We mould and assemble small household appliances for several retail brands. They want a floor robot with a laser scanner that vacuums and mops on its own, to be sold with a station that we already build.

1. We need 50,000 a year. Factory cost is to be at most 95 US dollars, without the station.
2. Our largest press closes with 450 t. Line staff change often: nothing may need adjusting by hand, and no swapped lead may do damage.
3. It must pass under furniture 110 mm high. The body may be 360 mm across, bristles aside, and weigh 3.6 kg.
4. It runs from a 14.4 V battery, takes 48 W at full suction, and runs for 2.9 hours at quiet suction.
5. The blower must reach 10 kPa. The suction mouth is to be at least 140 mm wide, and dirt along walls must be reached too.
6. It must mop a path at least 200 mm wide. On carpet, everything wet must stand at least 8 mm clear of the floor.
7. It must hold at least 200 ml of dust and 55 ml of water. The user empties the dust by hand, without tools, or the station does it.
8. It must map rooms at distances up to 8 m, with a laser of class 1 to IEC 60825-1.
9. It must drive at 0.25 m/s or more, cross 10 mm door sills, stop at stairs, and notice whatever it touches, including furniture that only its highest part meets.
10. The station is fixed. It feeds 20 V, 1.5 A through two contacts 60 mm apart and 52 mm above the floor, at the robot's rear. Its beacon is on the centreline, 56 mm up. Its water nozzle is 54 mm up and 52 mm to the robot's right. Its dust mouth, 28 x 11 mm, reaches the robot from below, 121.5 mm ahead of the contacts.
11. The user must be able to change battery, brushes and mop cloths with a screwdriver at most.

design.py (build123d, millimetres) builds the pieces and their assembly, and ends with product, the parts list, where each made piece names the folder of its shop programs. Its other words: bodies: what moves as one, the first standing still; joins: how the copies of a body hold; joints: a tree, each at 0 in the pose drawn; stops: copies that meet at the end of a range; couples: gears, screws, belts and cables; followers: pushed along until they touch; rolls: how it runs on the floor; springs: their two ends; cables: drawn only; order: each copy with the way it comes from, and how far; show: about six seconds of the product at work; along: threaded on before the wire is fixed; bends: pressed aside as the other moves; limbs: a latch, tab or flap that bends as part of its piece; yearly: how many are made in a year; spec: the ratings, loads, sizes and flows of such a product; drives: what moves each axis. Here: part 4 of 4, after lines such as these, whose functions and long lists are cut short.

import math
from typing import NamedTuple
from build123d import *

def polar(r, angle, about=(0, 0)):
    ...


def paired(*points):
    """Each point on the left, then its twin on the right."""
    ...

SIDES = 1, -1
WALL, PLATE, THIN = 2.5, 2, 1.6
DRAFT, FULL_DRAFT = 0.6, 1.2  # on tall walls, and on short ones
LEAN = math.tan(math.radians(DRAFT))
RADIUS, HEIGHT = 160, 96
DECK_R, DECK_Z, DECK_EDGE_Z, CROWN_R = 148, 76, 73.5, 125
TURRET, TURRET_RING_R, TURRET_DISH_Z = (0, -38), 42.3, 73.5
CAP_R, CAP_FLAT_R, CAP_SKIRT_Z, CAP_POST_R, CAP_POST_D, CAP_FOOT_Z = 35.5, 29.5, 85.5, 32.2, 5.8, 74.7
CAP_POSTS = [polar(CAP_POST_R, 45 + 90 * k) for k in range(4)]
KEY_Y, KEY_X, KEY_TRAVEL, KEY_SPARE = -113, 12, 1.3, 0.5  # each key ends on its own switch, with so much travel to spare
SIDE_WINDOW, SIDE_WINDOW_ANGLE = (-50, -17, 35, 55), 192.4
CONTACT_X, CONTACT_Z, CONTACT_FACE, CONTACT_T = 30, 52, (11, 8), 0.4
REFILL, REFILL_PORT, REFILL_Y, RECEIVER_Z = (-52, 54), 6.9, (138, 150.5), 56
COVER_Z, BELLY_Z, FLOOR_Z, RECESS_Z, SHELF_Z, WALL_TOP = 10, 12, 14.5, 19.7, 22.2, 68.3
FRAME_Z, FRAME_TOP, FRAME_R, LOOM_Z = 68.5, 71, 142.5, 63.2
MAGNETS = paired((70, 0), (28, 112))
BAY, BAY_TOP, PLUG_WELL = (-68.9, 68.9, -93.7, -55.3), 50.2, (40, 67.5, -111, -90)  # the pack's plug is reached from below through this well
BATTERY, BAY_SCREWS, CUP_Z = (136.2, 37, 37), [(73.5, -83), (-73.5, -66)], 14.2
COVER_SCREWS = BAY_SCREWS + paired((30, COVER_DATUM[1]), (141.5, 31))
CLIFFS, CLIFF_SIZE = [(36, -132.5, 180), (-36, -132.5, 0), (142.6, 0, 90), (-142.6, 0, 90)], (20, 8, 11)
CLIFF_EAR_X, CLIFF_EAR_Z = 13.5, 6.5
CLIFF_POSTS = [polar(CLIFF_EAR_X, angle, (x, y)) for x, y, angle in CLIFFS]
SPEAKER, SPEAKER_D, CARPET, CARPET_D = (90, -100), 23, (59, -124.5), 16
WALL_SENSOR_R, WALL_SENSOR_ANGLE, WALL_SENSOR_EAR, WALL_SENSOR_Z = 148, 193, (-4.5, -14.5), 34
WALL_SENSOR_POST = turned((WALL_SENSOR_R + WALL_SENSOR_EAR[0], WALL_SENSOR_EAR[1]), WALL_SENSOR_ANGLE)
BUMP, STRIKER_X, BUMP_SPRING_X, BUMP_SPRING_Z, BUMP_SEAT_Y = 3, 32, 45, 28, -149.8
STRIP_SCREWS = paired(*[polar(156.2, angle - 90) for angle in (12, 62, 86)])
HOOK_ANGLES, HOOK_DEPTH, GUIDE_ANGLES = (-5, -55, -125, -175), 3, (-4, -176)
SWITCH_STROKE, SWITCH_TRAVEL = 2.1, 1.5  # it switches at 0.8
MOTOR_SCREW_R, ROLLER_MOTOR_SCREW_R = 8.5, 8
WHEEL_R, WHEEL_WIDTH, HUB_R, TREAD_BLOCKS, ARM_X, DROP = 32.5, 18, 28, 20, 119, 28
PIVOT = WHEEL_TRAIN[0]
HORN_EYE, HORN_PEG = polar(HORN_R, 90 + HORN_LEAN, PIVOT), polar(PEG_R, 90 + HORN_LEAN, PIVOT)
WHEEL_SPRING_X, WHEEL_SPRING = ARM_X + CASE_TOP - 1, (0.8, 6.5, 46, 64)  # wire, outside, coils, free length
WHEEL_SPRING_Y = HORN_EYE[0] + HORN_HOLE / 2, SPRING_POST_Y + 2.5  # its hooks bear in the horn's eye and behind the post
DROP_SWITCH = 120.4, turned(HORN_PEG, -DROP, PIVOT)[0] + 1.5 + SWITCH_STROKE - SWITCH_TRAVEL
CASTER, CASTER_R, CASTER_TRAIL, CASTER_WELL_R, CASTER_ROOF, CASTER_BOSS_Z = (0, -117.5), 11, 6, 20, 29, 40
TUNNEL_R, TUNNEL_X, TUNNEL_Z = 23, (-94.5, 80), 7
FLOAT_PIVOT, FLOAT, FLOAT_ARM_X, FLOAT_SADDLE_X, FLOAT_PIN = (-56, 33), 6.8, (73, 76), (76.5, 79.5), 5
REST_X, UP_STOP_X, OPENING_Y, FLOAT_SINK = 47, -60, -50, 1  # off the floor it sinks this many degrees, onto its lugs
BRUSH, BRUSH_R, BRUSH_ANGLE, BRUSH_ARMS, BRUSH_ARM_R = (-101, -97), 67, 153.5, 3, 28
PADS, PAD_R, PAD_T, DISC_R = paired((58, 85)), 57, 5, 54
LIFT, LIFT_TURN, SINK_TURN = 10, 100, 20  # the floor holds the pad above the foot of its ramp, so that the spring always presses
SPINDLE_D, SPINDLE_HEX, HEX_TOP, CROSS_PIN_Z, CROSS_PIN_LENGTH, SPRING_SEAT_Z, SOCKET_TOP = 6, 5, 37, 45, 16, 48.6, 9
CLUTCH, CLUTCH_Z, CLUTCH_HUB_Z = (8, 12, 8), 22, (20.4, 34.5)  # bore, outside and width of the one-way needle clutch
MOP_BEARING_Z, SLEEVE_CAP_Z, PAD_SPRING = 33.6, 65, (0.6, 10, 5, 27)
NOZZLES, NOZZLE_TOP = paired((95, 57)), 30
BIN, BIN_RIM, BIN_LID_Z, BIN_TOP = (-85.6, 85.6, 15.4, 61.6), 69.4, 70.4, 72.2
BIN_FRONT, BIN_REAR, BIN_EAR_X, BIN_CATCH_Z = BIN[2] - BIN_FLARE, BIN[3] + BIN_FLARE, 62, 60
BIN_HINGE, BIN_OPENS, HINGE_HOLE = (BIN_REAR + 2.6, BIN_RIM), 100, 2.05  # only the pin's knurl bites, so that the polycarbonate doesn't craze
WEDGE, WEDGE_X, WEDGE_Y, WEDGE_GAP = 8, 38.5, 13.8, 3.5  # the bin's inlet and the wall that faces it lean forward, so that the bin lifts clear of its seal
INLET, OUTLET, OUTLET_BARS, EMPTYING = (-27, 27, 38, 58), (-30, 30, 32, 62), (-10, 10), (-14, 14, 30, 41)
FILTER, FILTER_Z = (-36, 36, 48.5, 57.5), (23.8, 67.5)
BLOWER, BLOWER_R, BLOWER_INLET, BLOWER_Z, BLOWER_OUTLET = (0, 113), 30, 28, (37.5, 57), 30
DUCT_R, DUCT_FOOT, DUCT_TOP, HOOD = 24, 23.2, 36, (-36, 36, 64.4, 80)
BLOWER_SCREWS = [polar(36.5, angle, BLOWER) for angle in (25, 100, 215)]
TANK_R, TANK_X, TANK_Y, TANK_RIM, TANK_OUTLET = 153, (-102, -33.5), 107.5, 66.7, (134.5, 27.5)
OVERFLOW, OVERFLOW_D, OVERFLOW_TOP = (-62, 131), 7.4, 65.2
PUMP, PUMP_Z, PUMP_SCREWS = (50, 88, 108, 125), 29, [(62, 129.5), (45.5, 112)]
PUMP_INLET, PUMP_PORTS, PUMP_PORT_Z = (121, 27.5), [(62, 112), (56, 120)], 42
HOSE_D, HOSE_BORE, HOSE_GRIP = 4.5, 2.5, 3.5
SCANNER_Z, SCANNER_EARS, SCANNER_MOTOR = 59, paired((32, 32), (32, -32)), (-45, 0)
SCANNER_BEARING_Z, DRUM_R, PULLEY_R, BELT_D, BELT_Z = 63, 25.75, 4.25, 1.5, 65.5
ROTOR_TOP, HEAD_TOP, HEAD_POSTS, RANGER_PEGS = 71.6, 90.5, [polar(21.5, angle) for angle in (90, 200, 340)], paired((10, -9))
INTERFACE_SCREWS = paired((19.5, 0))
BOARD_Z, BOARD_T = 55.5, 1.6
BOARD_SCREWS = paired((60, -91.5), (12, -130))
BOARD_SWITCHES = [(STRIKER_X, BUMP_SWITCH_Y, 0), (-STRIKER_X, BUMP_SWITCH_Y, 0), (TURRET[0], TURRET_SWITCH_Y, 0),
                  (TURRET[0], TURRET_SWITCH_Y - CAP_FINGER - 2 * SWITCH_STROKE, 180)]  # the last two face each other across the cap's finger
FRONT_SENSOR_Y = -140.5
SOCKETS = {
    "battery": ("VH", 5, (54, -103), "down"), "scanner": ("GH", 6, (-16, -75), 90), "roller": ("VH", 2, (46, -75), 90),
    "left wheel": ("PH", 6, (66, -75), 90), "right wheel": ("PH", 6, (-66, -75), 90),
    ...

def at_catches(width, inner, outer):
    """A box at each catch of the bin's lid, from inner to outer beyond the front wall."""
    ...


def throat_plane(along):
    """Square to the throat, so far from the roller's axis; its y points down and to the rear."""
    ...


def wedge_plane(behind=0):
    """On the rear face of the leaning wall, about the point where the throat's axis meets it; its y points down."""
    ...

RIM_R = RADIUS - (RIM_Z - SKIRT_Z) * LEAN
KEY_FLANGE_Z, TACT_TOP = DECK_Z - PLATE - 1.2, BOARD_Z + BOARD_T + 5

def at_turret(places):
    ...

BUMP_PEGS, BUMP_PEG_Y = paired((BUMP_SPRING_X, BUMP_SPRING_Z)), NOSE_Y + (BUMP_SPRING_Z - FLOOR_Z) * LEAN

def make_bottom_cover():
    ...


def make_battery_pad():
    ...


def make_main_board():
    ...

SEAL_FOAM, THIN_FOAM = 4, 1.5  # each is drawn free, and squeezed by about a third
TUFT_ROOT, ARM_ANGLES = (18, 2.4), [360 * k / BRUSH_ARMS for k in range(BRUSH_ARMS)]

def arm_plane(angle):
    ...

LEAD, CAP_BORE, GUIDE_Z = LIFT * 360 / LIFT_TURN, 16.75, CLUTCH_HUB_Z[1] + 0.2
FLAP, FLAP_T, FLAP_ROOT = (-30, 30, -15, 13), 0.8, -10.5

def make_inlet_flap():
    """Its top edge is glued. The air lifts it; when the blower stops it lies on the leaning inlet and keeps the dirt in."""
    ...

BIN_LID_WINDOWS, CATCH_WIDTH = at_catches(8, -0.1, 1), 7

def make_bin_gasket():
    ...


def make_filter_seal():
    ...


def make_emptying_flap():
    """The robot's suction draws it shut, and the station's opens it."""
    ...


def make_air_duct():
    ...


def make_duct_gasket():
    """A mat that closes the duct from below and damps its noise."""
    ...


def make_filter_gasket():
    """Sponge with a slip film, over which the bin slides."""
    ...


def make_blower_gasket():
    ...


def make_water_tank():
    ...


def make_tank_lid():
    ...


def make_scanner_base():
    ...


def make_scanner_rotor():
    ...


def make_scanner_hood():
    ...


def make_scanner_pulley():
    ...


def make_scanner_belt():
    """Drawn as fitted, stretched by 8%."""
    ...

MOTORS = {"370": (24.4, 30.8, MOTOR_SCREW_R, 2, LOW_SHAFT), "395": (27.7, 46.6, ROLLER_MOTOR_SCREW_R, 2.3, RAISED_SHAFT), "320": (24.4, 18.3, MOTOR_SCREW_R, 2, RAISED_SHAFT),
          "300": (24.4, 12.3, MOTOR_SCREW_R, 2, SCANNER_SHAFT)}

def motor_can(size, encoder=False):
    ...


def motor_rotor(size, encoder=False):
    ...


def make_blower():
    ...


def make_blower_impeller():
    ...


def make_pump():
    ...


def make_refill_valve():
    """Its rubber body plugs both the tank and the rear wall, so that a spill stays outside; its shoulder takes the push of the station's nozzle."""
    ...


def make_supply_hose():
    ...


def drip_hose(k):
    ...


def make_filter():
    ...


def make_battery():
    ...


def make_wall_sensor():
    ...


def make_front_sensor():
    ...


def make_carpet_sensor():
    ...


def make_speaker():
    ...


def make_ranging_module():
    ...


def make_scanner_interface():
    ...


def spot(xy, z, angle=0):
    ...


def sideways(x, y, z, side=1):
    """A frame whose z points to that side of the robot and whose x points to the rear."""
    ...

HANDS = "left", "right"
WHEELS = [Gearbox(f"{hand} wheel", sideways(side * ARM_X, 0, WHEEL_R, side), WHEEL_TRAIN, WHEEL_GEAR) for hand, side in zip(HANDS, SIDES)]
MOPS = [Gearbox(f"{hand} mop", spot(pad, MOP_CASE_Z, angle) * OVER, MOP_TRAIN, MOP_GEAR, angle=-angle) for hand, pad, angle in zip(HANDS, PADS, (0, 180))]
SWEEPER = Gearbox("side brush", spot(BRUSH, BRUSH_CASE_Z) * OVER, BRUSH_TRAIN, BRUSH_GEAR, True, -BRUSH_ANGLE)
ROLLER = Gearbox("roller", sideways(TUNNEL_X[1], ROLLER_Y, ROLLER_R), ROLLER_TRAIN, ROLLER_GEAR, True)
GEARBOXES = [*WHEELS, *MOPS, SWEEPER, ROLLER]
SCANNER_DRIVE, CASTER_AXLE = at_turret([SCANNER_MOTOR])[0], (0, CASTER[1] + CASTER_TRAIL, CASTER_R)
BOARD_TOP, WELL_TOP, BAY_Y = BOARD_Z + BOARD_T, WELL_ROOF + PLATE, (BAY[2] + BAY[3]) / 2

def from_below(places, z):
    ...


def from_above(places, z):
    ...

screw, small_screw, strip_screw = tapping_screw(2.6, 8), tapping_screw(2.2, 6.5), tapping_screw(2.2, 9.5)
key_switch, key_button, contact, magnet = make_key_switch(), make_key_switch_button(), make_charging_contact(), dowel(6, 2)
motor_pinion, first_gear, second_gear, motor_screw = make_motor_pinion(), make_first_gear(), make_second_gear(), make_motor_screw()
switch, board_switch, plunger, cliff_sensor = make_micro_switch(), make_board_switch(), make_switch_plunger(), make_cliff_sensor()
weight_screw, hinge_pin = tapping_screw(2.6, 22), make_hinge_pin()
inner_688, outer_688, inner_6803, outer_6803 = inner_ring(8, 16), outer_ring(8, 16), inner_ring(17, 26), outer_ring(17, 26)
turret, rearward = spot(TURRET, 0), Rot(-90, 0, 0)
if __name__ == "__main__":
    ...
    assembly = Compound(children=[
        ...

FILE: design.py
        *[sideways(side * (BIN_EAR_X - 5), *BIN_HINGE, side) * hinge_pin for side in SIDES],  # Hinge pin
        wedge_plane(WEDGE_GAP + THIN).location * make_inlet_flap(),  # Inlet flap-1
        Pos(0, 0, BIN_LID_Z - THIN_FOAM) * make_bin_gasket(),  # Bin gasket-1
        Pos(0, BIN[3] - THIN - FILTER_Z[0] * LEAN, 0) * Rot(90 - DRAFT, 0, 0) * make_filter_seal(),  # Filter seal-1
        Location() * make_filter(),  # Filter-1
        Pos(0, 0, SHELF_Z - PLATE) * make_emptying_flap(),  # Emptying flap-1
        Location() * make_air_duct(),  # Air duct-1
        Pos(0, 0, SHELF_Z) * make_duct_gasket(),  # Duct gasket-1
        Pos(0, HOOD[2] - DUCT_FOOT * LEAN, 0) * Rot(90 - DRAFT, 0, 0) * make_filter_gasket(),  # Filter gasket-1
        spot(BLOWER, DUCT_TOP) * make_blower_gasket(),  # Blower gasket-1
        spot(BLOWER, 0) * make_blower(),  # Blower-1
        spot(BLOWER, 0) * make_blower_impeller(),  # Blower impeller-1
        *[place * screw for place in from_above(BLOWER_SCREWS, BLOWER_Z[0] + PLATE)],  # Blower screw
        Location() * make_water_tank(),  # Water tank-1
        Location() * make_tank_lid(),  # Tank lid-1
        Pos(REFILL[0], REFILL_Y[1], REFILL[1]) * Rot(90, 0, 0) * make_refill_valve(),  # Refill valve-1
        Location() * make_pump(),  # Pump-1
        *[place * screw for place in from_above(PUMP_SCREWS, PUMP_Z + PLATE)],  # Pump screw
        Location() * make_supply_hose(),  # Supply hose-1
        Location() * drip_hose(0),  # Left drip hose-1
        Location() * drip_hose(1),  # Right drip hose-1

        turret * make_scanner_base(),  # Scanner base-1
        *[place * screw for place in from_below(at_turret(SCANNER_EARS), SCANNER_Z)],  # Scanner screw
        spot(TURRET, SCANNER_Z) * make_scanner_interface(),  # Scanner interface-1
        *[place * small_screw for place in from_below(at_turret(INTERFACE_SCREWS), SCANNER_Z - PLATE)],  # Interface screw
        spot(SCANNER_DRIVE, SCANNER_Z) * motor_can("300"),  # Scanner motor-1
        spot(SCANNER_DRIVE, SCANNER_Z) * motor_rotor("300"),  # Scanner motor rotor-1
        *[spot(SCANNER_DRIVE, SCANNER_Z + PLATE) * Pos(0, side * MOTOR_SCREW_R, 0) * motor_screw for side in SIDES],  # Scanner motor screw
        spot(SCANNER_DRIVE, BELT_Z) * make_scanner_pulley(),  # Scanner pulley-1
        spot(TURRET, BELT_Z) * make_scanner_belt(),  # Scanner belt-1
        spot(TURRET, SCANNER_BEARING_Z) * inner_6803,  # Scanner bearing inner ring-1
        spot(TURRET, SCANNER_BEARING_Z) * outer_6803,  # Scanner bearing outer ring-1
        turret * make_scanner_rotor(),  # Scanner rotor-1
        spot(TURRET, ROTOR_TOP) * make_ranging_module(),  # Ranging module-1
        turret * make_scanner_hood(),  # Scanner hood-1
        *[place * small_screw for place in from_above(at_turret(HEAD_POSTS), HEAD_TOP)],  # Hood screw

        Pos(0, 0, BOARD_Z) * make_main_board(),  # Main board-1
        *[place * small_screw for place in from_above(BOARD_SCREWS, BOARD_TOP)],  # Board screw
        *[place * switch for place in from_above(paired(DROP_SWITCH), WELL_TOP)],  # Microswitch
        *[place * plunger for place in from_above(paired(DROP_SWITCH), WELL_TOP)],  # Microswitch plunger
        *[spot((x, y), BOARD_TOP, angle) * board_switch for x, y, angle in BOARD_SWITCHES],  # Bump switch
        *[spot((x, y), BOARD_TOP, angle) * plunger for x, y, angle in BOARD_SWITCHES],  # Bump switch plunger
        *[place * key_switch for place in from_above(paired((KEY_X, KEY_Y)), BOARD_TOP)],  # Key switch
        *[place * key_button for place in from_above(paired((KEY_X, KEY_Y)), BOARD_TOP)],  # Key switch button
        Pos(0, FRONT_SENSOR_Y, BOARD_Z) * make_front_sensor(),  # Obstacle sensor-1
        *[spot((x, y), FLOOR_Z, angle) * cliff_sensor for x, y, angle in CLIFFS],  # Cliff sensor
        *[place * small_screw for place in from_above(CLIFF_POSTS, FLOOR_Z + CLIFF_EAR_Z + PLATE)],  # Cliff screw
        Rot(0, 0, WALL_SENSOR_ANGLE) * Pos(WALL_SENSOR_R, 0, WALL_SENSOR_Z) * make_wall_sensor(),  # Wall sensor-1
        spot(WALL_SENSOR_POST, WALL_SENSOR_Z + PLATE) * screw,  # Wall sensor screw-1
        spot(CARPET, FLOOR_Z) * make_carpet_sensor(),  # Carpet sensor-1
        spot(SPEAKER, FLOOR_Z) * make_speaker(),  # Speaker-1
        Pos(0, BAY_Y, BAY_TOP - BATTERY[2]) * make_battery(),  # Battery-1
        Pos(0, BAY_Y, BELLY_Z) * make_battery_pad(),  # Battery pad-1
        Location() * make_bottom_cover(),  # Bottom cover-1
        *[place * screw for place in from_below(COVER_SCREWS, COVER_Z + 2.4)],  # Cover screw
    ])


# Pieces
MATTE, GLOSS, GREY, IVORY, SMOKE = "#1d1d1f plastic", "#050506 plastic", "#3a3c40 plastic", "#ece8dc plastic", "#120a0e plastic"
MADE = {
    ("PC-ABS", MATTE): ["Chassis"],
    ("PA6-GF30", MATTE): ["Scanner base", "Air duct"],
    ("ABS", MATTE): ["Top frame", "Lid", "Bumper", "Bumper strip", "Bottom cover", "Left wheel housing", "Right wheel housing", "Wheel arm",
                     "Roller housing", "Roller guard", "Brush hub", "Scanner rotor", "Scanner hood"],
    ("PC", MATTE): ["Turret cap"],
    ("PC", GLOSS): ["Front panel", "Left key", "Right key"],
    ("ABS", GREY): ["Wheel hub", "Roller gear case", "Roller core", "Roller end cap", "Brush gear case",
                    "Mop disc", "Water tank", "Tank lid"],
    ("PC", SMOKE): ["Front window", "Side window"],
    ("PC", "clear"): ["Dust bin", "Bin lid"],
    ("acetal (POM)", IVORY): ["Motor pinion", "Roller pinion", "Second gear", "Sleeve cap", "Scanner pulley", "Caster wheel", "Brush gear cover", "Mop gear case", "Mop gear cover",
                              "Left arm cover", "Right arm cover", "Roller gear cover", "Cap carrier"],
    ("PA6", IVORY): ["First gear", "Wheel gear", "Roller gear", "Brush gear", "Left mop gear", "Right mop gear"],
    ("PA6", MATTE): ["Caster fork"],
    ("TPE", "black rubber"): ["Tyre", "Roller fins", "Side brush"],
    ("rubber EPDM", "grey rubber"): ["Roller lip", "Emptying flap", "Inlet flap", "Throat boot"],
    ("foam", "black foam"): ["Battery pad", "Throat gasket", "Bin gasket", "Filter seal", "Filter gasket", "Duct gasket", "Blower gasket"],
    ("felt", "light grey felt"): ["Mop pad"],
    ("cold-heading steel C10C", "zinc steel"): ["Caster stem"],
    ("mild steel S235", "zinc steel"): ["Counterweight"],
    ("stainless steel 420", "stainless steel"): ["Clutch hub"],
    ("stainless steel 430", "stainless steel"): ["Mop spindle"],
    ("stainless steel 304", "stainless steel"): ["Wheel spring", "Pad spring", "Bumper spring"],
    ("phosphor bronze", "nickel"): ["Charging contact"],
    ("FR4", "green"): ["Main board"],
}
STANDARD = {
    "TAPPING 2.6x8": ["Frame screw", "Hub screw", "Housing screw", "Brush case screw", "Mop case screw", "Blower screw", "Pump screw", "Scanner screw", "Wall sensor screw", "Cover screw"],
    "TAPPING 2.2x6.5": ["Panel screw", "Cap screw", "Arm screw", "Roller cover screw", "Roller case screw", "Brush screw", "Hood screw", "Interface screw", "Board screw", "Cliff screw"],
    "TAPPING 2.2x9.5": ["Strip screw"], "TAPPING 2.6x22": ["Weight screw"],
    "ISO7045 M2.5x5": ["Motor screw", "Scanner motor screw"],
    "ISO2338 2x12": ["First gear pin"], "ISO2338 3x12": ["Second gear pin"], "ISO2338 3x20": ["Caster axle"], "ISO2338 2x16": ["Cross pin"],
    "MAGNET 6x2": ["Frame magnet", "Lid magnet", "Disc magnet"], "NYLON M4": ["Caster washer"], "DIN6799 3.2": ["Caster clip"],
    **{f"BEARING {size}": [f"{use} bearing {part} ring" for use in uses for part in ("inner", "outer")]
       for size, uses in ((688, ["Wheel"]), (6801, ["Roller"]), (6800, ["End"]), (6803, ["Scanner", "Mop"]))},
}


def unit(what, grams, finish="black plastic", **more):
    return {"bought": what, "grams": grams, "finish": finish, **more}


def motor(name, size, what, grams):
    holes = [{"male": False, "d": 2.5, "pitch": 0.45, "from": [0, side * MOTORS[size][2], 0], "to": [0, side * MOTORS[size][2], -3.5]} for side in SIDES]
    return {name: unit(what, grams, "zinc steel", threads=holes), f"{name} rotor": {"bought": what, "finish": "steel"}}


BLOWER_RPM = 48000
BLOWER_UNIT = f"brushless blower motor with impeller and driver 14.4 V 30 W, 10 kPa at {BLOWER_RPM} rpm"
SWITCH_UNIT, KEY_UNIT = "long-stroke microswitch, 2.1 mm stroke, 30 V 0.1 A", "long-stroke tact switch 6 x 6 x 5, 1.3 mm stroke, 12 V 50 mA"
BOARD_SWITCH_UNIT = "long-stroke microswitch with right-angle pins and pegs, 2.1 mm stroke, 30 V 0.1 A"
HOSES = "Supply hose", "Left drip hose", "Right drip hose"
UNITS = {
    **motor("Wheel motor", "370", "DC motor 370 with Hall encoder 14.4 V 3.5 W", 62),
    **motor("Mop motor", "370", "DC motor 370 14.4 V 5 W", 56),
    **motor("Roller motor", "395", "DC motor 395 14.4 V 14 W", 105),
    **motor("Brush motor", "320", "DC motor 320 14.4 V 1 W", 30),
    **motor("Scanner motor", "300", "DC motor 300 5 V 0.3 W", 22),
    "Blower": unit(BLOWER_UNIT, 145), "Blower impeller": unit(BLOWER_UNIT, 25),
    "Microswitch": unit(SWITCH_UNIT, 0.5), "Microswitch plunger": unit(SWITCH_UNIT, 0.05, "white plastic"),
    "Bump switch": unit(BOARD_SWITCH_UNIT, 0.6), "Bump switch plunger": unit(BOARD_SWITCH_UNIT, 0.05, "white plastic"),
    "Mop clutch": unit("one-way needle clutch 8 x 12 x 8 with knurled cup", 3, "steel"),
    "Key switch": unit(KEY_UNIT, 0.2), "Key switch button": unit(KEY_UNIT, 0.05),
    "Battery": unit("Li-ion battery pack 4S2P 14.4 V 5200 mAh with protection board and thermistor", 415, "blue plastic"),
    "Pump": unit("two-channel peristaltic water pump 5 V 1 W", 35, "white plastic"),
    "Refill valve": unit("duckbill check valve, stepped silicone plug for 5 and 7 mm holes", 0.5, "white silicone", material="silicone"),
    **{name: {"bought": "silicone hose 2.5 x 4.5", "material": "silicone", "finish": "white silicone", "tube": HOSE_D} for name in HOSES},
    "Hinge pin": unit("stainless steel hinge pin 2 x 10, knurled at one end", 0.25, "stainless steel"),
    "Filter": unit("pleated filter H13", 18, "white paper"),
    "Scanner belt": unit("round belt 1.5 mm", 0.4, "black rubber", material="rubber"),
    "Bristle tuft": unit("tuft of nylon bristles", 0.4, MATTE, material="PA6", flexible=True),
    "Ranging module": unit("laser triangulation module class 1, 8 m, with coil and optical link, 5 V 1 W", 20),
    "Scanner interface": unit("scanner interface module with coil, optical link and speed sensor, 5 V 1.2 W", 6, "green plastic"),
    "Obstacle sensor": unit("infrared obstacle sensor module 3.3 V 0.2 W", 6),
    "Cliff sensor": unit("infrared cliff sensor 3.3 V 0.05 W", 2.5),
    "Wall sensor": unit("infrared wall sensor 3.3 V 0.05 W", 3),
    "Carpet sensor": unit("ultrasonic carpet sensor 5 V 0.1 W", 4, "aluminium"),
    "Docking receiver": unit("infrared receiver module 3.3 V 0.01 W", 1, SMOKE),
    "Speaker": unit("speaker 23 mm 8 ohm 1 W", 6),
}


def each(name, count, first=1):
    return [f"{name}-{k}" for k in range(first, first + count)]


def one(*names, k=1):
    return [f"{name}-{k}" for name in names]


def bearing(use, k=1):
    return one(f"{use} bearing outer ring", f"{use} bearing inner ring", k=k)


UP, DOWN, LEFT, RIGHT, FRONT, REAR = [0, 0, 1], [0, 0, -1], [1, 0, 0], [-1, 0, 0], [0, -1, 0], [0, 1, 0]


def put(copies, way=None, travel=30):
    copies = [copies] if isinstance(copies, str) else copies
    return {"put": copies, "from": way, "travel": travel} if way else {"put": copies}


def group(name, *steps):
    return {"group": name, "steps": list(steps)}


def hinge(name, on, at, axis, **more):
    return {"name": name, "type": "hinge", "on": on, "moves": name, "at": list(at), "axis": axis, **more}


def slide(name, on, at, axis, end, start=0, **more):
    return {"name": name, "type": "slide", "on": on, "moves": name, "at": list(at), "axis": axis, "range": [start, end], **more}


bodies = {"chassis": ["Chassis-1"]}
joins, joints, couples, stops, followers, springs, modules = [], [], [], [], [], [], []


def gear_train(box, carrier, case, cover, can, rotor, output):
    """Lists a gearbox's bodies, joints and meshes. Returns the steps that fit its motor and pins, and those that lay in its gears."""
    k = GEARBOXES.index(box) + 1
    if box is ROLLER:
        shafts, axles = {"motor": "Roller pinion-1", "second gear": f"Second gear-{k}"}, one("Second gear pin", k=k)
    else:
        shafts, axles = {"motor": f"Motor pinion-{k}", "first gear": f"First gear-{k}", "second gear": f"Second gear-{k}"}, one("First gear pin", "Second gear pin", k=k)
    names, gears, screws = [f"{box.name} {shaft}" for shaft in shafts] + [box.name], [*shafts.values(), output], each("Motor screw", 2, 2 * k - 1)
    bodies[carrier] += [case, cover, can, *screws, *axles]
    joins.extend([[rotor, gears[0], "press"], *[[axle, holder, "press"] for axle in axles for holder in (case, cover)]])
    joints.extend(hinge(name, carrier, box.point(centre), box.axis) for name, centre in zip(names, box.centres))
    for i, (small, large) in reversed(list(enumerate(box.stages))):
        bodies[names[i]] = [gears[i]] if i else [rotor, gears[i]]
        couples.append({"follows": names[i], "drive": names[i + 1], "ratio": -large[1] / small[1], "between": gears[i:i + 2]})
    back = [-v for v in box.axis]
    clusters = gears[-2:0:-1] if box.raised else gears[1:-1]
    return [put([can, rotor], back, 45), put(screws + axles, box.axis)], [put(gear, box.axis) for gear in (*clusters, gears[0])]


# Wheel modules
for k, (hand, side, box) in enumerate(zip(HANDS, SIDES, WHEELS), 1):
    arm, cover, housing, outward, inward = f"{hand} arm", f"{hand.title()} arm cover-1", f"{hand.title()} wheel housing-1", [side, 0, 0], [-side, 0, 0]
    case, gear, hub, tyre, spring = one("Wheel arm", "Wheel gear", "Wheel hub", "Tyre", "Wheel spring", k=k)
    outer, inner = bearing("Wheel", k)
    bodies[arm], bodies[box.name] = [outer, *each("Arm screw", 4, 4 * k - 3)], [gear, inner, hub, tyre, f"Hub screw-{k}"]
    joints.append(hinge(arm, "chassis", box.point(PIVOT), RIGHT, range=[0, DROP], lifted=True))
    fit, lay = gear_train(box, arm, case, cover, *one("Wheel motor", "Wheel motor rotor", k=k), gear)
    joins += [[outer, case, "press"], [inner, gear, "press"], [tyre, hub, "overmould"], [f"Microswitch-{k}", housing, "press"]]
    stops += [{"joint": arm, "at": 0, "between": [case, housing]}, {"joint": arm, "at": DROP, "between": [cover, housing]}]
    followers.append({"joint": f"{hand} drop switch", "between": [f"Microswitch plunger-{k}", cover], "toward": -1})
    ends = [[side * WHEEL_SPRING_X, y, WHEEL_R + HORN_EYE[1]] for y in WHEEL_SPRING_Y]
    springs.append({"copy": spring, "from": [arm, ends[0]], "to": ["chassis", ends[1]]})
    modules += [group(f"{hand} tyre", put(hub), {"put": [tyre], "in_place": "poured"}),  # injected over the hub
                group(box.name, put(case), put([outer, inner], inward), *fit, put(gear, outward), *lay, put(cover, outward), put(each("Arm screw", 4, 4 * k - 3), outward),
                      put(f"@{hand} tyre", inward), put(f"Hub screw-{k}", inward))]

# Mop drives
for k, (hand, side, box, place) in enumerate(zip(HANDS, SIDES, MOPS, PADS), 1):
    gear, lift, ends = f"{hand.title()} mop gear-1", f"{hand} lift", sorted([-side * SINK_TURN, side * LIFT_TURN])
    case, cover, cap, spindle, pin, spring, clutch, hub, disc, magnet, pad = one("Mop gear case", "Mop gear cover", "Sleeve cap", "Mop spindle", "Cross pin", "Pad spring", "Mop clutch",
                                                                                 "Clutch hub", "Mop disc", "Disc magnet", "Mop pad", k=k)
    outer, inner = bearing("Mop", k)
    bodies[box.name], bodies[lift], bodies[f"{hand} clutch hub"] = [gear, inner, cap], [spindle, pin, disc, magnet, pad], [hub]
    fit, lay = gear_train(box, "chassis", case, cover, *one("Mop motor", "Mop motor rotor", k=k), gear)
    joints.append({"name": lift, "type": "screw", "on": box.name, "moves": lift, "at": [*place, CROSS_PIN_Z], "axis": UP, "pitch": side * LEAD, "range": ends, "lifted": True})
    joints.append(slide(f"{hand} clutch hub", lift, (*place, CLUTCH_Z), DOWN, LIFT, -LEAD * SINK_TURN / 360))  # it stays on the cover's lip as the spindle rises
    followers.append({"joint": f"{hand} clutch hub", "between": [hub, cover], "toward": 1})
    joins.append([clutch, cover, "press"])  # the left and the right one go in opposite ways up
    joins += [[outer, case, "press"], [inner, gear, "press"], [cap, gear, "press"], [pin, spindle, "press"], [magnet, disc, "glue"], [magnet, spindle, "magnet"]]
    joins.append([pad, disc, "glue"])  # it clings by hook-and-loop tape, and peels off for washing
    stops += [{"joint": lift, "at": angle, "between": [pin, gear]} for angle in ends]
    springs.append({"copy": spring, "from": [lift, [*place, SPRING_SEAT_Z]], "to": [box.name, [*place, SLEEVE_CAP_Z]]})
    modules += [group(f"{hand} spindle", put(spindle), put(pin, LEFT)),
                group(f"{hand} sleeve", put(gear), put([outer, inner], UP), put(f"@{hand} spindle", UP, 60), put(spring, UP), put(cap, UP)),
                group(f"{hand} mop cover", put(cover), put(clutch, UP), put(hub, UP)),
                group(box.name, put(case), *fit, put(f"@{hand} sleeve", DOWN, 50), *lay, put(f"@{hand} mop cover", DOWN)),
                group(f"{hand} pad", put(disc), put([magnet], DOWN), put(pad, DOWN))]

# Side brush
bodies["side brush"] = [*one("Brush gear", "Brush hub", "Side brush", "Brush screw"), *each("Bristle tuft", BRUSH_ARMS)]
fit, lay = gear_train(SWEEPER, "chassis", *one("Brush gear case", "Brush gear cover", "Brush motor", "Brush motor rotor", "Brush gear"))
joins += [["Side brush-1", insert, "overmould"] for insert in ("Brush hub-1", *each("Bristle tuft", BRUSH_ARMS))]
modules += [group("brush drive", put("Brush gear case-1"), *fit, *lay, put("Brush gear-1", DOWN), put("Brush gear cover-1", DOWN)),
            # Hub and tufts lie in the mould and the arms are injected over them
            group("brush", put("Brush hub-1"), {"put": ["Side brush-1"], "in_place": "poured"},
                  *[put(tuft, list(arm_plane(BRUSH_ANGLE + angle).x_dir)) for angle, tuft in zip(ARM_ANGLES, each("Bristle tuft", BRUSH_ARMS))])]

# Roller module
bodies["roller float"] = [*one("Roller housing", "Roller guard", "Roller lip", "Roller bearing outer ring", "End bearing inner ring", "Roller end cap"),
                          *each("Roller cover screw", 3), *each("Roller case screw", 2)]
bodies["roller"] = one("Roller gear", "Roller bearing inner ring", "Roller core", "Roller fins", "End bearing outer ring")

joints.append(hinge("roller float", "chassis", (0, *FLOAT_PIVOT), LEFT, range=[-FLOAT_SINK, FLOAT], holds_by="load", lifted=True))
fit, lay = gear_train(ROLLER, "roller float", *one("Roller gear case", "Roller gear cover", "Roller motor", "Roller motor rotor", "Roller gear"))
stops += [{"joint": "roller float", "at": -FLOAT_SINK, "between": one("Roller housing", "Chassis")}, {"joint": "roller float", "at": FLOAT, "between": one("Roller housing", "Top frame")}]
# The fins are injected over the core
modules += [group("roller", put("Roller core-1"), {"put": ["Roller fins-1"], "in_place": "poured"}, put(bearing("End"), RIGHT), put("Roller end cap-1", RIGHT)),
            group("roller drive", put("Roller gear case-1"), put(bearing("Roller"), LEFT), *fit, put("Roller gear-1", LEFT), *lay, put("Roller gear cover-1", LEFT),
                  put(each("Roller cover screw", 3), LEFT)),
            group("guard", put("Roller guard-1"), put("Roller lip-1", DOWN)),
            group("roller module", put("Roller housing-1"), put("@roller", DOWN, 50), put("@roller drive", LEFT, 60), put(each("Roller case screw", 2), LEFT))]

# Caster, scanner, blower, bumper, switches, keys, lid and bin
LID_OFF, BIN_OUT, CATCH_OPENS, FLAP_OPENS = 120, 60, 6, 70
bodies |= {
    "caster": one("Caster fork", "Caster stem", "Caster axle", "Caster clip", "Caster washer"), "caster wheel": one("Caster wheel"),
    "scanner": [*one("Scanner rotor", "Scanner bearing outer ring", "Ranging module", "Scanner hood"), *each("Hood screw", 3)], "scanner motor": one("Scanner motor rotor", "Scanner pulley"),
    "blower": one("Blower impeller"), "bumper": [*one("Bumper", "Bumper strip", "Front window", "Side window"), *each("Strip screw", len(STRIP_SCREWS))],
    "lid": ["Lid-1", *each("Lid magnet", len(MAGNETS))], "turret cap": [*one("Turret cap", "Cap carrier"), *each("Cap screw", len(CAP_POSTS))],
    "bin": [*one("Dust bin", "Filter", "Filter seal", "Emptying flap", "Inlet flap"), *each("Hinge pin", 2)], "bin lid": one("Bin lid", "Bin gasket"),
}
joints += [
    hinge("caster", "chassis", (*CASTER, CASTER_ROOF), UP), hinge("caster wheel", "caster", CASTER_AXLE, LEFT),
    hinge("scanner", "chassis", (*TURRET, BELT_Z), UP), hinge("scanner motor", "chassis", (*SCANNER_DRIVE, BELT_Z), UP),
    hinge("blower", "chassis", (*BLOWER, BLOWER_Z[1]), UP),
    slide("bumper", "chassis", (0, -RADIUS, FRAME_Z), REAR, BUMP),  # struck off centre it also yaws on its hooks, and works one switch
    slide("lid", "chassis", (0, 60, DECK_Z), UP, LID_OFF, loose=True),  # four pairs of magnets hold it
    slide("bin", "chassis", (0, 38, BIN_TOP), UP, BIN_OUT, loose=True, after={"lid": LID_OFF}),
    hinge("bin lid", "bin", (0, *BIN_HINGE), RIGHT, range=[0, BIN_OPENS], holds_by=one("Bin lid", "Dust bin"), after={"lid": LID_OFF, "bin": BIN_OUT, **{f"{hand} catch": CATCH_OPENS for hand in HANDS}}),
    slide("turret cap", "chassis", (*TURRET, CAP_FOOT_Z), REAR, SWITCH_TRAVEL, -SWITCH_TRAVEL),
]
limbs = [
    *[{"name": f"{hand} catch", "of": "Bin lid-1", "box": [[x0, y0, BIN_CATCH_Z - 6], [x1, y1, BIN_LID_Z - 0.5]], "at": [(x0 + x1) / 2, BIN_FRONT - 1.65, BIN_LID_Z - 0.5], "axis": RIGHT,
       "range": [0, CATCH_OPENS]} for hand, (x0, x1, y0, y1) in zip(HANDS, at_catches(CATCH_WIDTH + 1, -0.5, 6))],
    {"name": "inlet flap", "of": "Inlet flap-1", "box": [[FLAP[0] - 1, FLAP_ROOT, -1], [FLAP[1] + 1, FLAP[3] + 1, FLAP_T + 1]], "at": [0, FLAP_ROOT, FLAP_T / 2], "axis": LEFT, "range": [0, FLAP_OPENS]},
]
for k, (name, (x, y, angle), striker) in enumerate(zip(("left bump switch", "right bump switch", "turret switch", "second turret switch"), BOARD_SWITCHES,
                                                       one("Bumper", "Bumper", "Cap carrier", "Cap carrier")), 1):
    bodies[name] = [f"Bump switch plunger-{k}"]
    joints.append(slide(name, "chassis", (x, y, BOARD_TOP), FRONT if angle else REAR, SWITCH_TRAVEL))
    followers.append({"joint": name, "between": [*bodies[name], striker], "toward": -1})  # the springs of the two turret switches return the cap to its middle
for k, (hand, side) in enumerate(zip(HANDS, SIDES), 1):
    key = f"{hand.title()} key-1"
    bodies[f"{hand} key"] = [key]
    bodies[f"{hand} key switch"] = [f"Key switch button-{k}"]
    joints += [slide(name, "chassis", (side * KEY_X, KEY_Y, z), DOWN, KEY_TRAVEL) for name, z in ((f"{hand} key", DECK_Z), (f"{hand} key switch", TACT_TOP))]
    followers.append({"joint": f"{hand} key switch", "between": [f"Key switch button-{k}", key], "toward": -1})  # the switch's spring returns the key
    stops += [{"joint": f"{hand} key", "at": 0, "between": [key, "Front panel-1"]}, {"joint": f"{hand} key", "at": KEY_TRAVEL, "between": [key, f"Key switch button-{k}"]}]
    bodies[f"{hand} drop switch"] = [f"Microswitch plunger-{k}"]
    joints.append(slide(f"{hand} drop switch", "chassis", (side * DROP_SWITCH[0], DROP_SWITCH[1], WELL_TOP), REAR, SWITCH_TRAVEL))
    springs.append({"copy": f"Bumper spring-{k}", "from": ["bumper", [side * BUMP_SPRING_X, BUMP_SEAT_Y, BUMP_SPRING_Z]], "to": ["chassis", [side * BUMP_SPRING_X, BUMP_PEG_Y, BUMP_SPRING_Z]]})
stops += [{"joint": "bumper", "at": at, "between": one("Bumper", "Chassis")} for at in (0, BUMP)]
stops += [{"joint": "turret cap", "at": at, "between": one("Turret cap", "Top frame")} for at in (-SWITCH_TRAVEL, SWITCH_TRAVEL)]
stops.append({"joint": "bin lid", "at": BIN_OPENS, "between": one("Bin lid", "Dust bin")})
couples.append({"follows": "scanner motor", "drive": "scanner", "between": one("Scanner pulley", "Scanner rotor"), "belt": "Scanner belt-1"})
joins += [[f"{a}-1", f"{b}-1", how] for how, pairs in {
    "press": [("Caster stem", "Caster fork"), ("Caster axle", "Caster fork"), ("Roller bearing outer ring", "Roller gear case"), ("Roller bearing inner ring", "Roller gear"),
              ("End bearing outer ring", "Roller core"), ("End bearing inner ring", "Roller end cap"), ("Scanner bearing inner ring", "Scanner base"),
              ("Scanner bearing outer ring", "Scanner rotor"), ("Scanner pulley", "Scanner motor rotor"), ("Ranging module", "Scanner rotor"),
              ("Refill valve", "Water tank"), ("Refill valve", "Top frame"), ("Supply hose", "Water tank"), ("Left drip hose", "Chassis"), ("Right drip hose", "Chassis"), *[(name, "Pump") for name in HOSES]],
    "glue": [("Front window", "Bumper"), ("Side window", "Bumper"), ("Roller lip", "Roller guard"), ("Throat boot", "Chassis"), ("Throat gasket", "Throat boot"), ("Filter gasket", "Air duct"),
             ("Blower gasket", "Air duct"), ("Duct gasket", "Chassis"), ("Bin gasket", "Bin lid"), ("Filter seal", "Dust bin"), ("Battery pad", "Bottom cover"), ("Docking receiver", "Top frame"),
             ("Carpet sensor", "Chassis"), ("Speaker", "Chassis"), ("Inlet flap", "Dust bin"),
             ("Emptying flap", "Dust bin")],  # only its front edge is glued, and the rest bends open
    "overmould": [("Roller fins", "Roller core")], "snap": [("Roller guard", "Roller housing")], "weld": [("Tank lid", "Water tank")], "solder": [("Obstacle sensor", "Main board")],
}.items() for a, b in pairs]
joins += [[copy, base, how] for copies, base, how in (
    (each("Frame magnet", 4), "Top frame-1", "glue"), (each("Lid magnet", 4), "Lid-1", "glue"),
    (each("Hinge pin", 2), "Dust bin-1", "press"), (each("Bump switch", 4) + each("Key switch", 2), "Main board-1", "solder")) for copy in copies]

order = [
    *modules,
    group("caster", put("Caster fork-1"), put("Caster stem-1", DOWN), put("Caster wheel-1", DOWN), put("Caster axle-1", LEFT), put("Caster washer-1", UP)),
    group("duct", put("Air duct-1"), put("Filter gasket-1", FRONT), put("Blower gasket-1", UP)),
    group("tank", put("Water tank-1"), put("Tank lid-1", UP)),
    group("boot", put("Throat boot-1"), put("Throat gasket-1", list(wedge_plane().z_dir))),
    group("board", put("Main board-1"), *[put(one("Bump switch", "Bump switch plunger", k=k), UP) for k in (1, 2, 3, 4)], *[put(one("Key switch", "Key switch button", k=k), UP) for k in (1, 2)],
          put("Obstacle sensor-1", DOWN)),
    group("bumper", put("Bumper-1"), put("Front window-1", REAR), put("Side window-1", [*polar(-1, SIDE_WINDOW_ANGLE), 0])),
    group("scanner", put("Scanner base-1"), put(one("Scanner motor", "Scanner motor rotor"), DOWN), put(each("Scanner motor screw", 2), UP), put("Scanner interface-1", DOWN),
          put(each("Interface screw", 2), DOWN), put(bearing("Scanner"), UP), put("Scanner rotor-1", UP), put("Scanner pulley-1", UP), {"put": ["Scanner belt-1"], "in_place": "wound"}, put("Ranging module-1", UP),
          put("Scanner hood-1", UP), put(each("Hood screw", 3), UP)),
    group("top", put("Top frame-1"), put(each("Frame magnet", 4), UP), put(one("Left key", "Right key"), UP), put("Front panel-1", UP), put(each("Panel screw", 4), DOWN), put("Turret cap-1", UP),
          put("Cap carrier-1", DOWN), put(each("Cap screw", 4), DOWN), put("@scanner", DOWN, 60), put(each("Scanner screw", 4), DOWN), put([*each("Charging contact", 2), "Docking receiver-1"], FRONT, 15)),
    group("bottom cover", put("Bottom cover-1"), put("Battery pad-1", UP)),
    group("bin lid", put("Bin lid-1"), put("Bin gasket-1", DOWN)),
    group("bin", put("Dust bin-1"), put("Emptying flap-1", DOWN), put("Inlet flap-1", UP, 55), put("Filter seal-1", UP, 55), put("Filter-1", UP, 55), put("@bin lid", UP),
          put("Hinge pin-1", LEFT), put("Hinge pin-2", RIGHT)),
    group("lid", put("Lid-1"), put(each("Lid magnet", 4), DOWN)),
    put("Chassis-1"), put("@caster", DOWN, 45), put("Caster clip-1", LEFT, 12), put([*each("Cliff sensor", 4), "Carpet sensor-1", "Speaker-1", "Duct gasket-1"], UP, 70),
    put(each("Cliff screw", 4), UP, 60), put("Counterweight-1", UP, 45), put(each("Weight screw", 2), UP, 45),
    put("@brush drive", UP, 80), put(each("Brush case screw", 3), UP, 60),
    put(["@left wheel", "@right wheel"], UP, 80), put(["Left wheel housing-1", "Right wheel housing-1"], UP, 50), put(each("Housing screw", 6), UP, 50),
    *[put(one("Microswitch", "Microswitch plunger", k=k), UP) for k in (1, 2)], put(each("Wheel spring", 2), UP),
    put("Wall sensor-1", UP, 45), put("Wall sensor screw-1", UP, 45),
    put(["@left mop", "@right mop"], UP, 80), put(each("Mop case screw", 4), UP, 50),
    put(["@duct", "@tank", "Pump-1"], UP, 60), put(each("Pump screw", 2), UP, 50), put("Supply hose-1", UP, 50),
    put(one("Blower", "Blower impeller"), UP, 45), put(each("Blower screw", 3), UP, 45), put(one(*HOSES[1:]), UP, 50),
    put("@roller module", UP, 80), {"put": ["@boot"], "path": [list(throat_plane(0).z_dir * 26), [0, 0, 45]]},
    # Once the board is screwed down, all leads of the chassis are plugged in from above or from the side
    put("@board", UP, 45), put(each("Board screw", 4), UP),
    # The bumper comes from the front, a little high, presses its springs in, and drops with its hooks behind the chassis wall
    put(each("Bumper spring", 2), FRONT), {"put": ["@bumper"], "path": [[0, 0, HOOK_DEPTH + 0.5], [0, -RADIUS, 0]]},
    # Scanner, charger and receiver are plugged in through the open front while the top is held up; their leads are long enough
    put("@top", UP, 70), put(each("Frame screw", 6), DOWN, 65), put("Refill valve-1", REAR, 20), put("Bumper strip-1", DOWN), put(each("Strip screw", 6), DOWN),
    # The pack's plug is pushed straight up through its well
    put("Battery-1", DOWN, 55), put("@bottom cover", DOWN), put(each("Cover screw", len(COVER_SCREWS)), DOWN),
    put("@guard", DOWN), put("@brush", DOWN), put("Brush screw-1", DOWN), put(["@left pad", "@right pad"], DOWN), put("@bin", UP, 70), put("@lid", UP),
]


def drive(joint, name, k, rated, peak, rpm):
    return {"joint": joint, "by": one(name, f"{name} rotor", k=k), "rated": rated, "peak": peak, "speed": 6 * rpm}


def at_work(turns, pad_turns):
    """Brushes, scanner and blower after so many turns of the side brush, and the pads after theirs."""
    shares = {"side brush": -turns, "roller": 2 * turns, "scanner": 1.5 * turns, "blower": 3 * turns, "left mop": -pad_turns, "right mop": pad_turns}
    return {name: 360 * share for name, share in shares.items()}


def headings(points):
    """The way that a lead runs at each point: as the point gives it, or between its neighbours."""
    places = [Vector(point[:3]) for point in points]
    legs = [(b - a).normalized() for a, b in zip(places, places[1:])]
    return [Vector(point[3]) if point[3:] else (before + after).normalized() for point, before, after in zip(points, [legs[0], *legs], [*legs, legs[-1]])]


def loom(colours, d, *points, tails=None, last="chassis"):
    """Leads side by side along the points; each may end in a tail of its own, on the body last."""
    ways, leads = headings([*points, *(tails[0] if tails else [])]), []
    for k, colour in enumerate(colours):
        across, path = Vector(UP).cross(ways[0]) if abs(ways[0].Z) < 0.9 else Vector(LEFT), []
        for point, way in zip(points, ways):
            across = Vector(UP).cross(way).normalized() * math.copysign(1, Vector(UP).cross(way).dot(across)) if abs(way.Z) < 0.5 else (across - way * across.dot(way)).normalized()
            path.append((*(Vector(point[:3]) + across * (d + 0.05) * (k - (len(colours) - 1) / 2)), way))
        path += tails[k] if tails else []
        through = [["chassis", [round(v, 2) for v in point[:3]], [round(v, 3) for v in way]] for point, way in zip(path, headings(path))]
        through[-1][0] = last
        leads.append({"d": d, "finish": f"{colour} rubber", "through": through})
    return leads


def socket(name, aside=0):
    """Where leads leave their socket on the board."""
    series, _, (x, y), facing = SOCKETS[name]
    if facing in ("up", "down"):
        return (x, y, BOARD_TOP + 4, UP) if facing == "up" else (x, y, BOARD_Z - 9, DOWN)
    return *polar(aside, facing + 90, polar(-10 if series == "VH" else -1.5, facing, (x, y))), BOARD_TOP + 2, [*map(round, polar(1, facing)), 0]


def lane(x, z, end=52):
    """Rearward over the wheel motor and the roller's gears, then along the channel between bin and wheel."""
    return (x, -52, z, REAR), (x, end, z, REAR)


def round_wheel(side, z):
    """From the channel round the rear of the wheel's housing, well clear of its horn and spring."""
    return (side * 101, 43, z - 1), (side * 114, 43.5, z - 6), (side * 129, 41.2, z - 14), (side * 139.5, 37.5, z - 18), (side * 142, 26, z - 20)


def terminals(place, size, order=SIDES):
    """Tails that end on the two tabs of a motor."""
    _, length, r, _, _ = MOTORS[size]
    return [[tuple((place * Pos(0, side * r, -length - 1.5)).position)] for side in order]


# Rails:
#   14.4 V from the pack, behind its protection board, a 12 A fuse and the main switch: wheels, mops, roller, side brush, blower, and the 5 V converter.
#     It carries 4.9 A with every drive at its rating, and 12 A for the half second in which all could stall at once
#   20 V, 1.5 A from the station's contacts: a charger chip, which gives the pack 1.2 A up to 16.8 V and reads its thermistor, without help from the processor
#   3.3 V, 1 A from a step-down converter that either the pack or the station feeds: processor, navigation computer, gyroscope.
#     The left key or the station turns it on, and the processor holds it on until the key is held down or the pack runs low; off, the board draws 0.1 mA
#   5 V, 1.2 A from a step-down converter behind the main switch: scanner, pump, carpet sensor, speaker amplifier, and a 3.3 V regulator for encoders and infrared sensors
# Loads, by socket:
#   battery: two 10 A contacts for each pole, and the thermistor
#   left and right wheel: an H-bridge each (1 A peak, 2 A contacts) and two encoder inputs; left and right mop: an H-bridge each (1.5 A peak, 2 A contacts) with its current measured
#   roller (3.5 A peak, 10 A contacts) and side brush (0.4 A), each with its current measured, and pump (0.3 A): low-side switches with freewheel diodes
#   blower (2.5 A, 3 A contacts): supply, speed command and tacho of its own driver
#   scanner: 5 V, serial line to the computer and a low-side switch for its motor; left and right sensors: side cliff sensor, drop switch and, on the right, the wall sensor
#   left and right cliff, carpet, receiver: inputs of the processor; speaker: amplifier; bumper and turret switches, keys and obstacle sensor are soldered to the board
# A key, a dropped wheel, or a stall that a current or an encoder shows makes the processor open the main switch; a reset by its watchdog opens it too.
POWER, SENSOR, DATA = ("red", "black"), ("red", "black", "yellow"), ("red", "black", "yellow", "white")
LOW_LANE, HIGH_LANE, CLIFF_TOP, ENCODER_X, PLUG_X = 65.6, 67.3, FLOOR_Z + CLIFF_SIZE[2], ARM_X - MOTORS["370"][1] - 4.7, SOCKETS["battery"][2][0]
cables = [
    # The pack's lead hangs in a loop in the plug well, and the scanner's lies in a loop on the bay's roof
    *loom(("red", "red", "white", "black", "black"), 1.7, socket("battery"), (PLUG_X, -108.5, 31), (PLUG_X, -108.5, 21, DOWN), (PLUG_X, -102, 14.5, REAR), (PLUG_X, -95.5, 21, UP), (PLUG_X, -95.5, 34, UP),
          (PLUG_X, BAY[2] + 1.5, 41)),
    *loom(POWER, 1.4, socket("roller"), (41, -65, 58), (24, -61, 57.5), (13, -55.5, 55.5), tails=[[(14, y - 5, 51), (x, y, z, LEFT)] for [(x, y, z)] in terminals(ROLLER.motor(), "395")], last="roller float"),
    *loom(DATA, 0.9, socket("scanner"), (-17.5, -71.5, 57.5), (-25, -67, 55.2), (-38, -68, 55), (-52, -69, 55, RIGHT), (-58, -63, 55, REAR), (-52, -57, 55, LEFT), (-24, -58, 55), (-7, -61, 55, LEFT),
          (0, TURRET[1] - 16.5, 55, REAR), (0, TURRET[1] - 13.5, 55, REAR)),
    *loom(POWER, 0.9, (-5.5, TURRET[1] - 11.5, 55, RIGHT), (-19, -49, 50), (-30, -44, 45.2), tails=terminals(spot(SCANNER_DRIVE, SCANNER_Z), "300")),
    *loom(POWER, 0.9, socket("side brush"), (-54.5, -132.5, 65), (-56, -136.5, 60), (-56, -133, 52), (-56.5, -124, 50), tails=terminals(SWEEPER.motor(), "320")),
    *loom(DATA, 0.9, socket("carpet"), (54.5, -131, 65.5), (55.5, -136, 60), (56, -135.5, 52), (58.5, -126, 36), (*CARPET, FLOOR_Z + 11.5, DOWN)),
    *loom(POWER, 0.9, socket("speaker"), (64.5, -127, 65), (66, -131, 60), (68, -129, 51), (82, -110, 37), (*SPEAKER, FLOOR_Z + 7, DOWN)),
    *loom(DATA, 1.2, socket("blower"), (87, -86, 61), (92, -72, 64), *lane(92, LOW_LANE), (85, 80, 64.5), (67, 101, 64.5), (40, 109, 64.5), (BLOWER[0] + 14.5, BLOWER[1], 62, RIGHT)),
    *loom(POWER, 0.9, socket("pump"), (86, -95, 64), (89.6, -76, HIGH_LANE), *lane(89.6, HIGH_LANE), (91, 76, 66.8), (94, 97, 56), (96, 112, 38), (PUMP[1] - 0.5, 116.5, 30, RIGHT)),
    *loom(POWER, 1.2, socket("charger"), (-87, -84, 61), (-90.3, -72, 64), *lane(-90.5, LOW_LANE), (-80, 84, 64), (-58, 99, 63.5), (-34, 101, 64), (-24, 116, 64),
          tails=[[(-26, 138, 62), (-26, 153.3, CONTACT_Z + 6.2)], [(-12, 135, 63), (8, 149.5, 64), (19, 151.2, 62), (26, 153.3, CONTACT_Z + 6.2)]][::-1]),
    *loom(SENSOR, 0.9, socket("receiver"), (-89, -91, 60.5), (-93.7, -74, 64), *lane(-93.7, LOW_LANE), (-82, 87, 66.8), (-58, 102.5, 67), (-34, 102, 67), (-23.5, 104.5, 67), (-19, 117, 67), (-10, 134, 66),
          (-1, 144, 58.5), (0, RIM_R - WALL - 4.5, RECEIVER_Z, REAR)),
    *loom(SENSOR, 0.9, socket("right sensors", -3.2), (-90, -106, 60.5), (-94.3, -80, 62.5), *lane(-94.3, LOOM_Z + 0.7, 35), *round_wheel(-1, LOOM_Z + 0.7), (-140, 8, 48), (-141, -20, 55),
          (*polar(WALL_SENSOR_R, WALL_SENSOR_ANGLE), WALL_SENSOR_Z + 15.5, DOWN)),
]
for hand, side, (x, y, _), mop in zip(HANDS, SIDES, CLIFFS, MOPS):
    cables += [
        *loom((*POWER, "blue", "green", "yellow", "white"), 0.8, socket(f"{hand} wheel"), (side * 70, -66, 58.5), (side * 81, -65.5, 53), (side * 85, -64.5, 44),
              (side * ENCODER_X, PIVOT[0] - 7.8, WHEEL_R + 4.5, DOWN), last=f"{hand} arm"),
        *loom(POWER, 1, socket(f"{hand} mop"), (side * 89, -100, 64), (side * 91.7, -78, HIGH_LANE), *lane(side * 91.7, HIGH_LANE), (side * 98, 69, HIGH_LANE),
              tails=[[(side * 103, 86, HIGH_LANE), end] if end[1] > PADS[0][1] else [end] for [end] in terminals(mop.motor(), "370", (-1, 1))]),
        *loom(SENSOR, 0.9, socket(f"{hand} cliff"), (side * 44, -136.5, 65.5), (side * 44.5, -142, 60), (side * 44.5, -139.5, 54), (side * 41, -135, 45), (x, y, CLIFF_TOP - 0.5, DOWN)),
        *loom(SENSOR, 0.9, socket(f"{hand} sensors", 1.2 if side > 0 else 0), (side * 91, -108, 63), (side * 94.2, -80, HIGH_LANE), *lane(side * 94.2, HIGH_LANE, 35), *round_wheel(side, HIGH_LANE),
              (side * 143, 6, 40), (side * CLIFFS[2][0], 0, CLIFF_TOP - 0.5, DOWN)),
        *loom(POWER, 0.9, socket(f"{hand} sensors", -side * 2.8), (side * 95, -108, 59), (side * 105, -76, 59), (side * 107, -50, 58.5), (side * (DROP_SWITCH[0] - 6), DROP_SWITCH[1] + 3, WELL_TOP + 3, [side, 0, 0])),
    ]

flows = [
    {"of": "air", "bar": 0.1, "in": list(throat_plane(TUNNEL_R).origin), "out": [0, FILTER[2] - 8, OUTLET[2] + 8], "open": {"inlet flap": FLAP_OPENS}, "bore": 10},
    {"of": "air", "bar": 0.1, "in": [0, BIN[3], sum(OUTLET[2:]) / 2], "out": [*BLOWER, DUCT_TOP - 1], "bore": 10},
    {"of": "water", "bar": 0.01, "in": [TANK_X[1] - 10, *TANK_OUTLET], "out": [PUMP[0] - 2, *PUMP_INLET], "bore": 1.2},
    {"of": "water", "bar": 0.01, "in": [*OVERFLOW, OVERFLOW_TOP - 1], "out": [*OVERFLOW, RECESS_Z + 1], "bore": 3},
    *[{"of": "water", "bar": 0.3, "in": [*port, PUMP_PORT_Z - 1], "out": [*nozzle, RECESS_Z + 1], "bore": 1.2} for port, nozzle in zip(PUMP_PORTS, NOZZLES)],
]

product = {
    "name": "Robot vacuum and mop with laser scanner",
    "yearly": 50000,
    "pieces": {
        **{name: {"folder": name.lower().replace(" ", "_"), "material": material, "finish": finish} for (material, finish), names in MADE.items() for name in names},
        **{name: {"bought": size} for size, names in STANDARD.items() for name in names},
        **UNITS,
    },
    "bodies": bodies, "joins": joins, "joints": joints, "stops": stops, "couples": couples, "followers": followers, "springs": springs,
    "limbs": limbs, "bends": [one("Throat boot", "Roller housing")],
    "rolls": {"along": FRONT, "wheels": [["left wheel", "Tyre-1"], ["right wheel", "Tyre-2"], ["caster wheel", "Caster wheel-1"]]},
    "drives": [
        *[drive(box.name, "Wheel motor", k, 0.27, 0.9, 85) for k, box in enumerate(WHEELS, 1)],
        *[drive(box.name, "Mop motor", k, 0.2, 0.7, 180) for k, box in enumerate(MOPS, 1)],
        drive("roller", "Roller motor", 1, 0.08, 0.3, 1300), drive("side brush", "Brush motor", 1, 0.04, 0.12, 170), drive("scanner", "Scanner motor", 1, 0.004, 0.01, 300),
        {"joint": "blower", "by": one("Blower", "Blower impeller"), "rated": 0.0042, "peak": 0.0078, "speed": 6 * BLOWER_RPM},
    ],
    "cables": cables,
    "order": order,
    "show": [
        {"move": {"roll": 300, **at_work(3, 3)}, "seconds": 2.4, "steady": True},
        {"move": {"bumper": BUMP, **at_work(3.4, 3)}, "seconds": 0.3, "steady": True},
        {"move": {"bumper": 0, "roller float": FLOAT, "left lift": LIFT_TURN, "right lift": -LIFT_TURN, **at_work(4.4, 3 - LIFT_TURN / 360)}, "seconds": 0.8, "steady": True},
        {"move": {"roll": 0, **at_work(6.6, 3 - LIFT_TURN / 360)}, "seconds": 1.8, "steady": True},
        {"move": {"roller float": 0, "left lift": 0, "right lift": 0, **at_work(7.5, 3)}, "seconds": 0.7, "steady": True},
    ],
    "spec": {"size": [2 * RADIUS, 2 * RADIUS, HEIGHT], "grams": 3200, "volts": 14.4, "watts": 48, "run_hours": 2.9, "flows": flows},
}
